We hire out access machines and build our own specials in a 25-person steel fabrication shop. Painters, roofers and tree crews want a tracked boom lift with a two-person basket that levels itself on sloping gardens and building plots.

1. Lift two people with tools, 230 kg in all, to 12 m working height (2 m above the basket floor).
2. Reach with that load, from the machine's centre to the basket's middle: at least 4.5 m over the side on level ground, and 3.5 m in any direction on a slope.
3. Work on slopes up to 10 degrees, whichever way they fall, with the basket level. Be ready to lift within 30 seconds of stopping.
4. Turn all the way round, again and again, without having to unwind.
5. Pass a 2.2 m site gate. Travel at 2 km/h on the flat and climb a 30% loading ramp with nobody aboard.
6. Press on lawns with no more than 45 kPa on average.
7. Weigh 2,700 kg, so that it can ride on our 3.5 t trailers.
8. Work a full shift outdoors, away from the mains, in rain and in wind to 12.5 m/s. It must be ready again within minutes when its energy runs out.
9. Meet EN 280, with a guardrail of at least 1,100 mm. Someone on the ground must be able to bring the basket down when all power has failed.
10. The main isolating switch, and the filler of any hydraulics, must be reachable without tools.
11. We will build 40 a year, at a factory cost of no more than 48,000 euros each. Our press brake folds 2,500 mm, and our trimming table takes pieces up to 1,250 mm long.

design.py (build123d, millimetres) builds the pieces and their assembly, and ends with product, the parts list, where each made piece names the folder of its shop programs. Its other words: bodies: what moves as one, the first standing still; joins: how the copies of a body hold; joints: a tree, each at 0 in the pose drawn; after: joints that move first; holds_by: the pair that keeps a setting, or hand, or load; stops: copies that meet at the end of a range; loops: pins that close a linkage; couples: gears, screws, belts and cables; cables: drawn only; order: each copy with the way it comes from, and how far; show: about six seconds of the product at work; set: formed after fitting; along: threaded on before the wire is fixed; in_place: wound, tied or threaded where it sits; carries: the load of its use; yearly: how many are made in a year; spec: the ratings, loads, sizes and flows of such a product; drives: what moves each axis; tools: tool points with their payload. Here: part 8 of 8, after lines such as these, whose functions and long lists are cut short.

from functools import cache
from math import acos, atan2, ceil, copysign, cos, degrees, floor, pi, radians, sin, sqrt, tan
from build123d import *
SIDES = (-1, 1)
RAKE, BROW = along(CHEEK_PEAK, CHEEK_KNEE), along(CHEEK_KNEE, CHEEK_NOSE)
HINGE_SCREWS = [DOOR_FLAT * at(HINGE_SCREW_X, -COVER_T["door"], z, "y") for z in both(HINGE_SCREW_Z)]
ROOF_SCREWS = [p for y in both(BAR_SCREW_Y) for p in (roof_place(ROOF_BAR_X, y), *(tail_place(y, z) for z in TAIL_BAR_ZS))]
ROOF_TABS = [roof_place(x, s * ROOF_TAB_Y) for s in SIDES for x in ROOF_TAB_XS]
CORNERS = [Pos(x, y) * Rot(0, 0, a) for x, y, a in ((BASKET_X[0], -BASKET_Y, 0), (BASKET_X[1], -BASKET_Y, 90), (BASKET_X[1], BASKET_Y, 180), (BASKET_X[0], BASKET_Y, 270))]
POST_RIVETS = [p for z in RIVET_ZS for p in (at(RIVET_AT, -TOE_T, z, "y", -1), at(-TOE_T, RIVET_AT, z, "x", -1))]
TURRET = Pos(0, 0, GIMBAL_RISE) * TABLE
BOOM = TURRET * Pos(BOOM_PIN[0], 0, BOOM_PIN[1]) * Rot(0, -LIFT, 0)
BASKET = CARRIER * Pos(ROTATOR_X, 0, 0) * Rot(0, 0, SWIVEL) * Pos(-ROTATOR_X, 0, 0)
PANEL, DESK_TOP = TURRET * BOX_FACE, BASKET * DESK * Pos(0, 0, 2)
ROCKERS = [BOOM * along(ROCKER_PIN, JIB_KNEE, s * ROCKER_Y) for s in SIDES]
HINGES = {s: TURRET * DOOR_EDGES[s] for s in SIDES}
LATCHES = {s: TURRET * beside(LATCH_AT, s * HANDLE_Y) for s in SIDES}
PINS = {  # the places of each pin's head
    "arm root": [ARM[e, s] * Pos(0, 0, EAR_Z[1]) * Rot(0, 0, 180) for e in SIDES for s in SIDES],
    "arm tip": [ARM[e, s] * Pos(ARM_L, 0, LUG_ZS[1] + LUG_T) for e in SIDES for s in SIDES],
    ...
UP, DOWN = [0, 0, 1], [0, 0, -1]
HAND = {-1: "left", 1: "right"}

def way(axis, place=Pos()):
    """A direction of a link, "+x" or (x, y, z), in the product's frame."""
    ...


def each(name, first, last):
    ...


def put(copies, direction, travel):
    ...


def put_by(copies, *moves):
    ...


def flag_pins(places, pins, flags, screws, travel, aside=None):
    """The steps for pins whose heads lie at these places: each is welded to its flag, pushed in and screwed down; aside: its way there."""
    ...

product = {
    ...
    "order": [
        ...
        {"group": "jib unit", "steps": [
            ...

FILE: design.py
            *flag_pins(PINS["rocker"], ["Rocker pin-1"], ["Pin flag 25-4"], ["Bolt M8x16-47"], 155),
            *flag_pins(PINS["carrier"], ["Gimbal pin-3"], ["Pin flag 40-15"], ["Bolt M8x16-48"], 155),
        ]},
        put(["@jib unit"], way("+x", TURRET), 65),
        *flag_pins(PINS["jib"], ["Jib pin-1"], ["Pin flag 40-16"], ["Bolt M8x16-49"], 230),
        {"group": "right jib rocker", "steps": [
            {"put": ["Jib rocker-1"]},
            put(["Bush 40x20-1", "Bush 30x20-1"], way("-y", TURRET), 25),
            put(["Grease nipple-15"], way("-x", ROCKERS[0]), 10),
        ]},
        put(["@right jib rocker"], way("-y", TURRET), 35),
        {"group": "left jib rocker", "steps": [
            {"put": ["Jib rocker-2"]},
            put(["Bush 40x20-2", "Bush 30x20-2"], way("+y", TURRET), 25),
            put(["Grease nipple-16"], way("-x", ROCKERS[1]), 10),
        ]},
        put(["@left jib rocker"], way("+y", TURRET), 35),
        put(["Circlip 40-3"], way("-y", TURRET), 10),
        put(["Circlip 40-4"], way("+y", TURRET), 10),
        put(["Jib coupler-1"], way("-y", TURRET), 10),
        put(["Jib coupler-2"], way("+y", TURRET), 10),
        *flag_pins(PINS["link"], ["Link pin-1", "Link pin-2"], ["Pin flag 30-12", "Pin flag 30-13"], ["Bolt M8x16-50", "Bolt M8x16-51"], 300),
        put(["Circlip 30-1", "Circlip 30-2"], way("-y", TURRET), 10),

        {"group": "basket support", "steps": [
            {"group": "yoke", "steps": [
                {"put": ["Yoke side-1"]},
                put(["Yoke side-2"], UP, 5),
                put(["Yoke plate-1", "Yoke plate-2"], UP, 5),
                put(["Yoke front-1"], way("+x", BASKET), 95),
            ]},
            {"put": ["@yoke"]},
            put(["Load cell-1"], way("+x", BASKET), 75),
            put(each("Bolt M12x40", 13, 16), way("-x", BASKET), 45),
            {"group": "support", "steps": [
                {"put": ["Support plate-1"]},
                put(["Support plate-2"], UP, 5),
                put(["Support back-1"], UP, 195),
                put(["Cross beam-1", "Cross beam-2"], UP, 150),
                put(each("Beam sleeve", 1, 4), UP, 45),
                put(["Lamp bracket-1"], UP, 5),
                put(["Keel-1"], [0.0035, -0.2014, -0.9795], 10),
                put(["Tool socket-1", "Tool socket-2"], UP, 5),
            ]},
            put(["@support"], way("+x", BASKET), 100),
            put(each("Bolt M12x40", 17, 20), way("+x", BASKET), 45),
            *flag_pins(PINS["hanger"], ["Hanger pin-1", "Hanger pin-2"], ["Pin flag 30-14", "Pin flag 30-15"], ["Bolt M8x16-52", "Bolt M8x16-53"], 210),
        ]},
        put(["@basket support"], way("+x", BASKET), 150),
        put(each("Cap screw M10x30", 7, 10), UP, 35),
        put(["Rotator shim-1"], way("-x", BASKET), 135),
        put(each("Cap screw M10x30", 3, 6), DOWN, 35),
        put(["Buffer-1"], DOWN, 35),
        put(each("Bolt M8x20", 1, 3), way("-y", BASKET), 30),
        put(each("Bolt M8x20", 4, 6), way("+y", BASKET), 35),
        put(each("Button screw M8x10", 29, 31), way("-y", BASKET), 20),
        put(each("Button screw M8x10", 32, 34), way("+y", BASKET), 20),
        put(["Work lamp-7", "Lamp lens-7"], way("+x", BASKET), 475),
        put_by(["Lock nut M8-5"], (way("-x", BASKET), 20), (UP, 250)),
        put(["Inclinometer-4"], UP, 90),
        put(["Cap screw M6x14-9", "Cap screw M6x14-10"], way("+y", BASKET), 295),
        {"group": "basket weldment", "steps": [
            {"put": ["Basket floor-1"]},
            put(["Long sill-1"], way("+y", BASKET), 5),
            put(["Long sill-2"], DOWN, 5),
            put(each("Sill sleeve", 1, 4), DOWN, 45),
            put(["Joist-1", "Joist-2"], way("+y", BASKET), 5),
            put(["Short sill-1"], way("-y", BASKET), 5),
            put(["Short sill-2"], way("+y", BASKET), 5),
            put(each("Corner post", 1, 4), UP, 50),
            put(["Gate upright-1", "Gate upright-2"], way("-x", BASKET), 5),
            put(["Console upright-1", "Console upright-2"], UP, 5),
            put(["Side rail-1", "Side rail-2"], UP, 5),
            put(["Gate rail-1", "Gate rail-2"], UP, 515),
            put(["Console rail-1", "Console rail-2"], UP, 530.0),
            put(["Knee rail-1"], UP, 530.0),
            put(["Console beam-1", "Console beam-2"], UP, 5),
            {"group": "drop bar", "steps": [
                {"put": ["Drop bar-1"]},
                put(["Drop sleeve-1"], way("-y", BASKET), 10),
                put(["Drop sleeve-2"], way("+y", BASKET), 10),
            ]},
            put(["@drop bar"], UP, 490),
            put(["Post cap-1"], way("-y", BASKET), 5),
            put(["Post cap-2"], way("+x", BASKET), 5),
            put(["Post cap-3"], way("+y", BASKET), 5),
            put(["Post cap-4"], way("-x", BASKET), 5),
            put(["Top rail-1"], UP, 15),
            put(each("Rail lug", 1, 3), UP, 5),
            put(each("Rail lug", 4, 6), DOWN, 5),
            put(["Hand rail-1"], UP, 85),
            put(["Rail cap-1", "Rail cap-2"], DOWN, 5),
            put(["Anchor pad-1", "Anchor pad-2"], UP, 5),
            put(["Anchor eye-1", "Anchor eye-2"], UP, 5),
            put(["Side toe board-1", "Side toe board-2"], DOWN, 5),
            put(["Inner toe board-1"], UP, 5),
            put(["Entry toe board-1"], DOWN, 5),
            *[put([f"Rivet-{k}"], way("+z", BASKET * p), 15) for k, p in enumerate((corner * p for corner in CORNERS for p in POST_RIVETS), 1)],
        ]},
        put(["@basket weldment"], UP, 110),
        put_by(["Bolt M10x100-1"], (UP, 583), (way("+x", BASKET), 5)),
        put_by(["Bolt M10x100-2"], (UP, 583), (way("+x", BASKET), 5)),
        put_by(["Bolt M10x100-3"], (UP, 583), (way("+x", BASKET), 5)),
        put_by(["Bolt M10x100-4"], (UP, 583), (way("+x", BASKET), 5)),
        put(each("Lock nut M10", 1, 4), DOWN, 20),
        {"group": "console", "steps": [
            {"group": "console weldment", "steps": [
                {"put": ["Console back-1"]},
                put(["Console side-1", "Console side-2"], UP, 5),
                put(["Console front-1"], way("+x", BASKET), 10),
                put(["Desk frame-1"], way("+x", DESK_TOP), 300),
            ]},
            {"put": ["@console weldment"]},
            put(["Console plug-2"], DOWN, 20),
            put_by(["Panel nut-2"], (UP, 40), (way("+x", BASKET), 70), (UP, 600)),
            put(["Canister-1"], DOWN, 5),
            put(["Cap screw M6x14-11", "Cap screw M6x14-12"], UP, 590),
        ]},
        put(["@console"], UP, 485),
        put_by(["Bolt M8x45-1"], (way("-y", BASKET), 54), (way("-x", BASKET), 5)),
        put_by(["Bolt M8x45-2"], (way("-y", BASKET), 54), (way("-x", BASKET), 5)),
        put_by(["Bolt M8x45-3"], (way("+y", BASKET), 271), (way("+x", BASKET), 5)),
        put_by(["Bolt M8x45-4"], (way("+y", BASKET), 271), (way("+x", BASKET), 5)),
        put_by(["Lock nut M8-6"], (way("+y", BASKET), 292), (UP, 520)),
        put_by(["Lock nut M8-7"], (way("+y", BASKET), 292), (UP, 440)),
        put_by(["Lock nut M8-8"], (way("-y", BASKET), 287), (UP, 520)),
        put_by(["Lock nut M8-9"], (way("-y", BASKET), 287), (UP, 440)),
        put_by(["Desk gasket-1"], (way("+z", DESK_TOP), 5), (way("+x", DESK_TOP), 310)),
        {"group": "desk unit", "steps": [
            {"put": ["Desk-1"]},
            put(each("Board post", 5, 8), way("-z", DESK_TOP), 10),
            put(["Stop body-2", "Stop head-2"], way("+z", DESK_TOP), 20),
            put(["Stop nut-2"], way("-z", DESK_TOP), 15),
            put(["Stop contacts-2"], way("-z", DESK_TOP), 5),
            put(each("Toggle", 13, 16), way("-z", DESK_TOP), 35),
            put(each("Toggle nut", 13, 16), way("+z", DESK_TOP), 35),
            put(["Node board-2"], way("-z", DESK_TOP), 5),
            put(each("Cap screw M3x6", 5, 8), way("-z", DESK_TOP), 10),
            put(["Joystick-1", "Joystick-2"], way("+z", DESK_TOP), 50),
            put(["Display-1"], way("+z", DESK_TOP), 30),
            put(each("Panel nut", 3, 5), way("-z", DESK_TOP), 50),
        ]},
        put_by(["@desk unit"], (way("+z", DESK_TOP), 110.0), (way("+x", DESK_TOP), 420.0)),
        put(each("Button screw M6x12", 9, 18), way("+z", DESK_TOP), 315),
        put(["Nose lid-1"], way("+y", TURRET), 375),
        put(each("Thumb screw", 1, 4), way("+z", TURRET * BROW), 185),
        put(["Lifting eye-3", "Lifting eye-4"], way("+z", TURRET * BROW), 5),
        put(each("Bolt M12x30", 1, 3), way("-y", TURRET), 35),
        put(each("Bolt M12x30", 4, 6), way("+y", TURRET), 35),
        put_by(["Rear cover-1"], (way((-0.32, 0, 1), TURRET), 36), (way((-0.75, 0, 1), TURRET), 150), (way("-x", TURRET), 480), (way((-1, 0, 0.6), TURRET), 580)),
        put(["Cover screw-1", "Cover screw-4"], [-0.018, -0.2053, 0.9785], 20),
        put(["Cover screw-2", "Cover screw-3", "Cover screw-5", "Cover screw-6"], [0.087, 0.994, 0.066], 20),
        put_by(["Filler cap-1"], (UP, 34), (way("+y", TURRET), 420)),
        put(["Pressure cap-1"], UP, 705),
        *[step for k, s in enumerate(SIDES, 1) for step in (
            {"group": f"{HAND[-s]} door unit", "steps": [
                {"put": [f"{HAND[-s].title()} door-1"]},
                {"group": f"{HAND[-s]} door frame", "steps": [
                    {"put": [f"{HAND[-s].title()} door tube-1"]},
                    put([f"Root plate-{k}", f"Door pad-{k}", f"End pad-{k}"], way("+z", LATCHES[s]), 20),
                ]},
                put([f"@{HAND[-s]} door frame"], way("-z", LATCHES[s]), 280),
                put([f"Latch body-{k}", f"Latch handle-{k}"], way("+z", LATCHES[s]), 50),
                put([["Barrel nut-3", "Barrel nut-4"][k - 1]], way("-z", LATCHES[s]), 30),
            ]},
            put([f"@{HAND[-s]} door unit"], way("+z", LATCHES[s]), 295),
            put(each("Button screw M6x12", 19, 22)[2 * k - 2 : 2 * k], way("+z", HINGES[s] * HINGE_SCREWS[0]), 20),
            put_by([f"Latch cam-{k}"], (way("-z", LATCHES[s]), 10), (UP, 20), (way("-x", TURRET), 950)),
        )],
        put(["Left skirt-1"], way("+x"), 95),
        put(["Right skirt-1"], way("-y", TURRET), 120),
        put(["Left quarter-1"], way("+z", BOOM), 475),
        put(["Right quarter-1"], way("+z", BOOM), 475),
        *[put([f"Cover screw-{k}"], way("+z", TURRET * p), 20) for k, p in enumerate(ROOF_TABS, len(ROOF_SCREWS) + 1)],
        put(["Upper grille-1"], way("-y", TURRET), 50),
        put(["Upper grille-2"], way("+y", TURRET), 50),
        put(["Button screw M6x16-3", "Button screw M6x16-4"], way("-y", TURRET), 60),
        put(["Button screw M6x16-5", "Button screw M6x16-6"], way("+y", TURRET), 60),
        put(["Lower grille-1"], way("-y", TURRET), 35),
        put(["Lower grille-2"], way("+y", TURRET), 35),
        put(["Button screw M6x16-7", "Button screw M6x16-8"], way("-y", TURRET), 50),
        put(["Button screw M6x16-9", "Button screw M6x16-10"], way("+y", TURRET), 50),
    ],
    "show": [
        {"move": {"left travel": 45, "right travel": 45, "left width": 20, "right width": 20}, "seconds": 0.9},
        {"move": {"left travel": 90, "right travel": 90, "left width": 0, "right width": 0}, "seconds": 0.9},
        {"move": {"roll levelling": 4, "pitch levelling": -4, "basket levelling": 4}, "seconds": 0.6},
        {"move": {"roll levelling": 0, "pitch levelling": 0, "lift": 40, "jib": 40, "basket levelling": -80}, "seconds": 1.8},
        {"move": {"telescope": 300, "slew": -70, "basket rotation": 50}, "seconds": 1.8},
    ],
    "carries": [{"on": ["Basket floor-1"], "newtons": 2260}],
    "spec": {"grams": 2700000, "volts": 12},
}
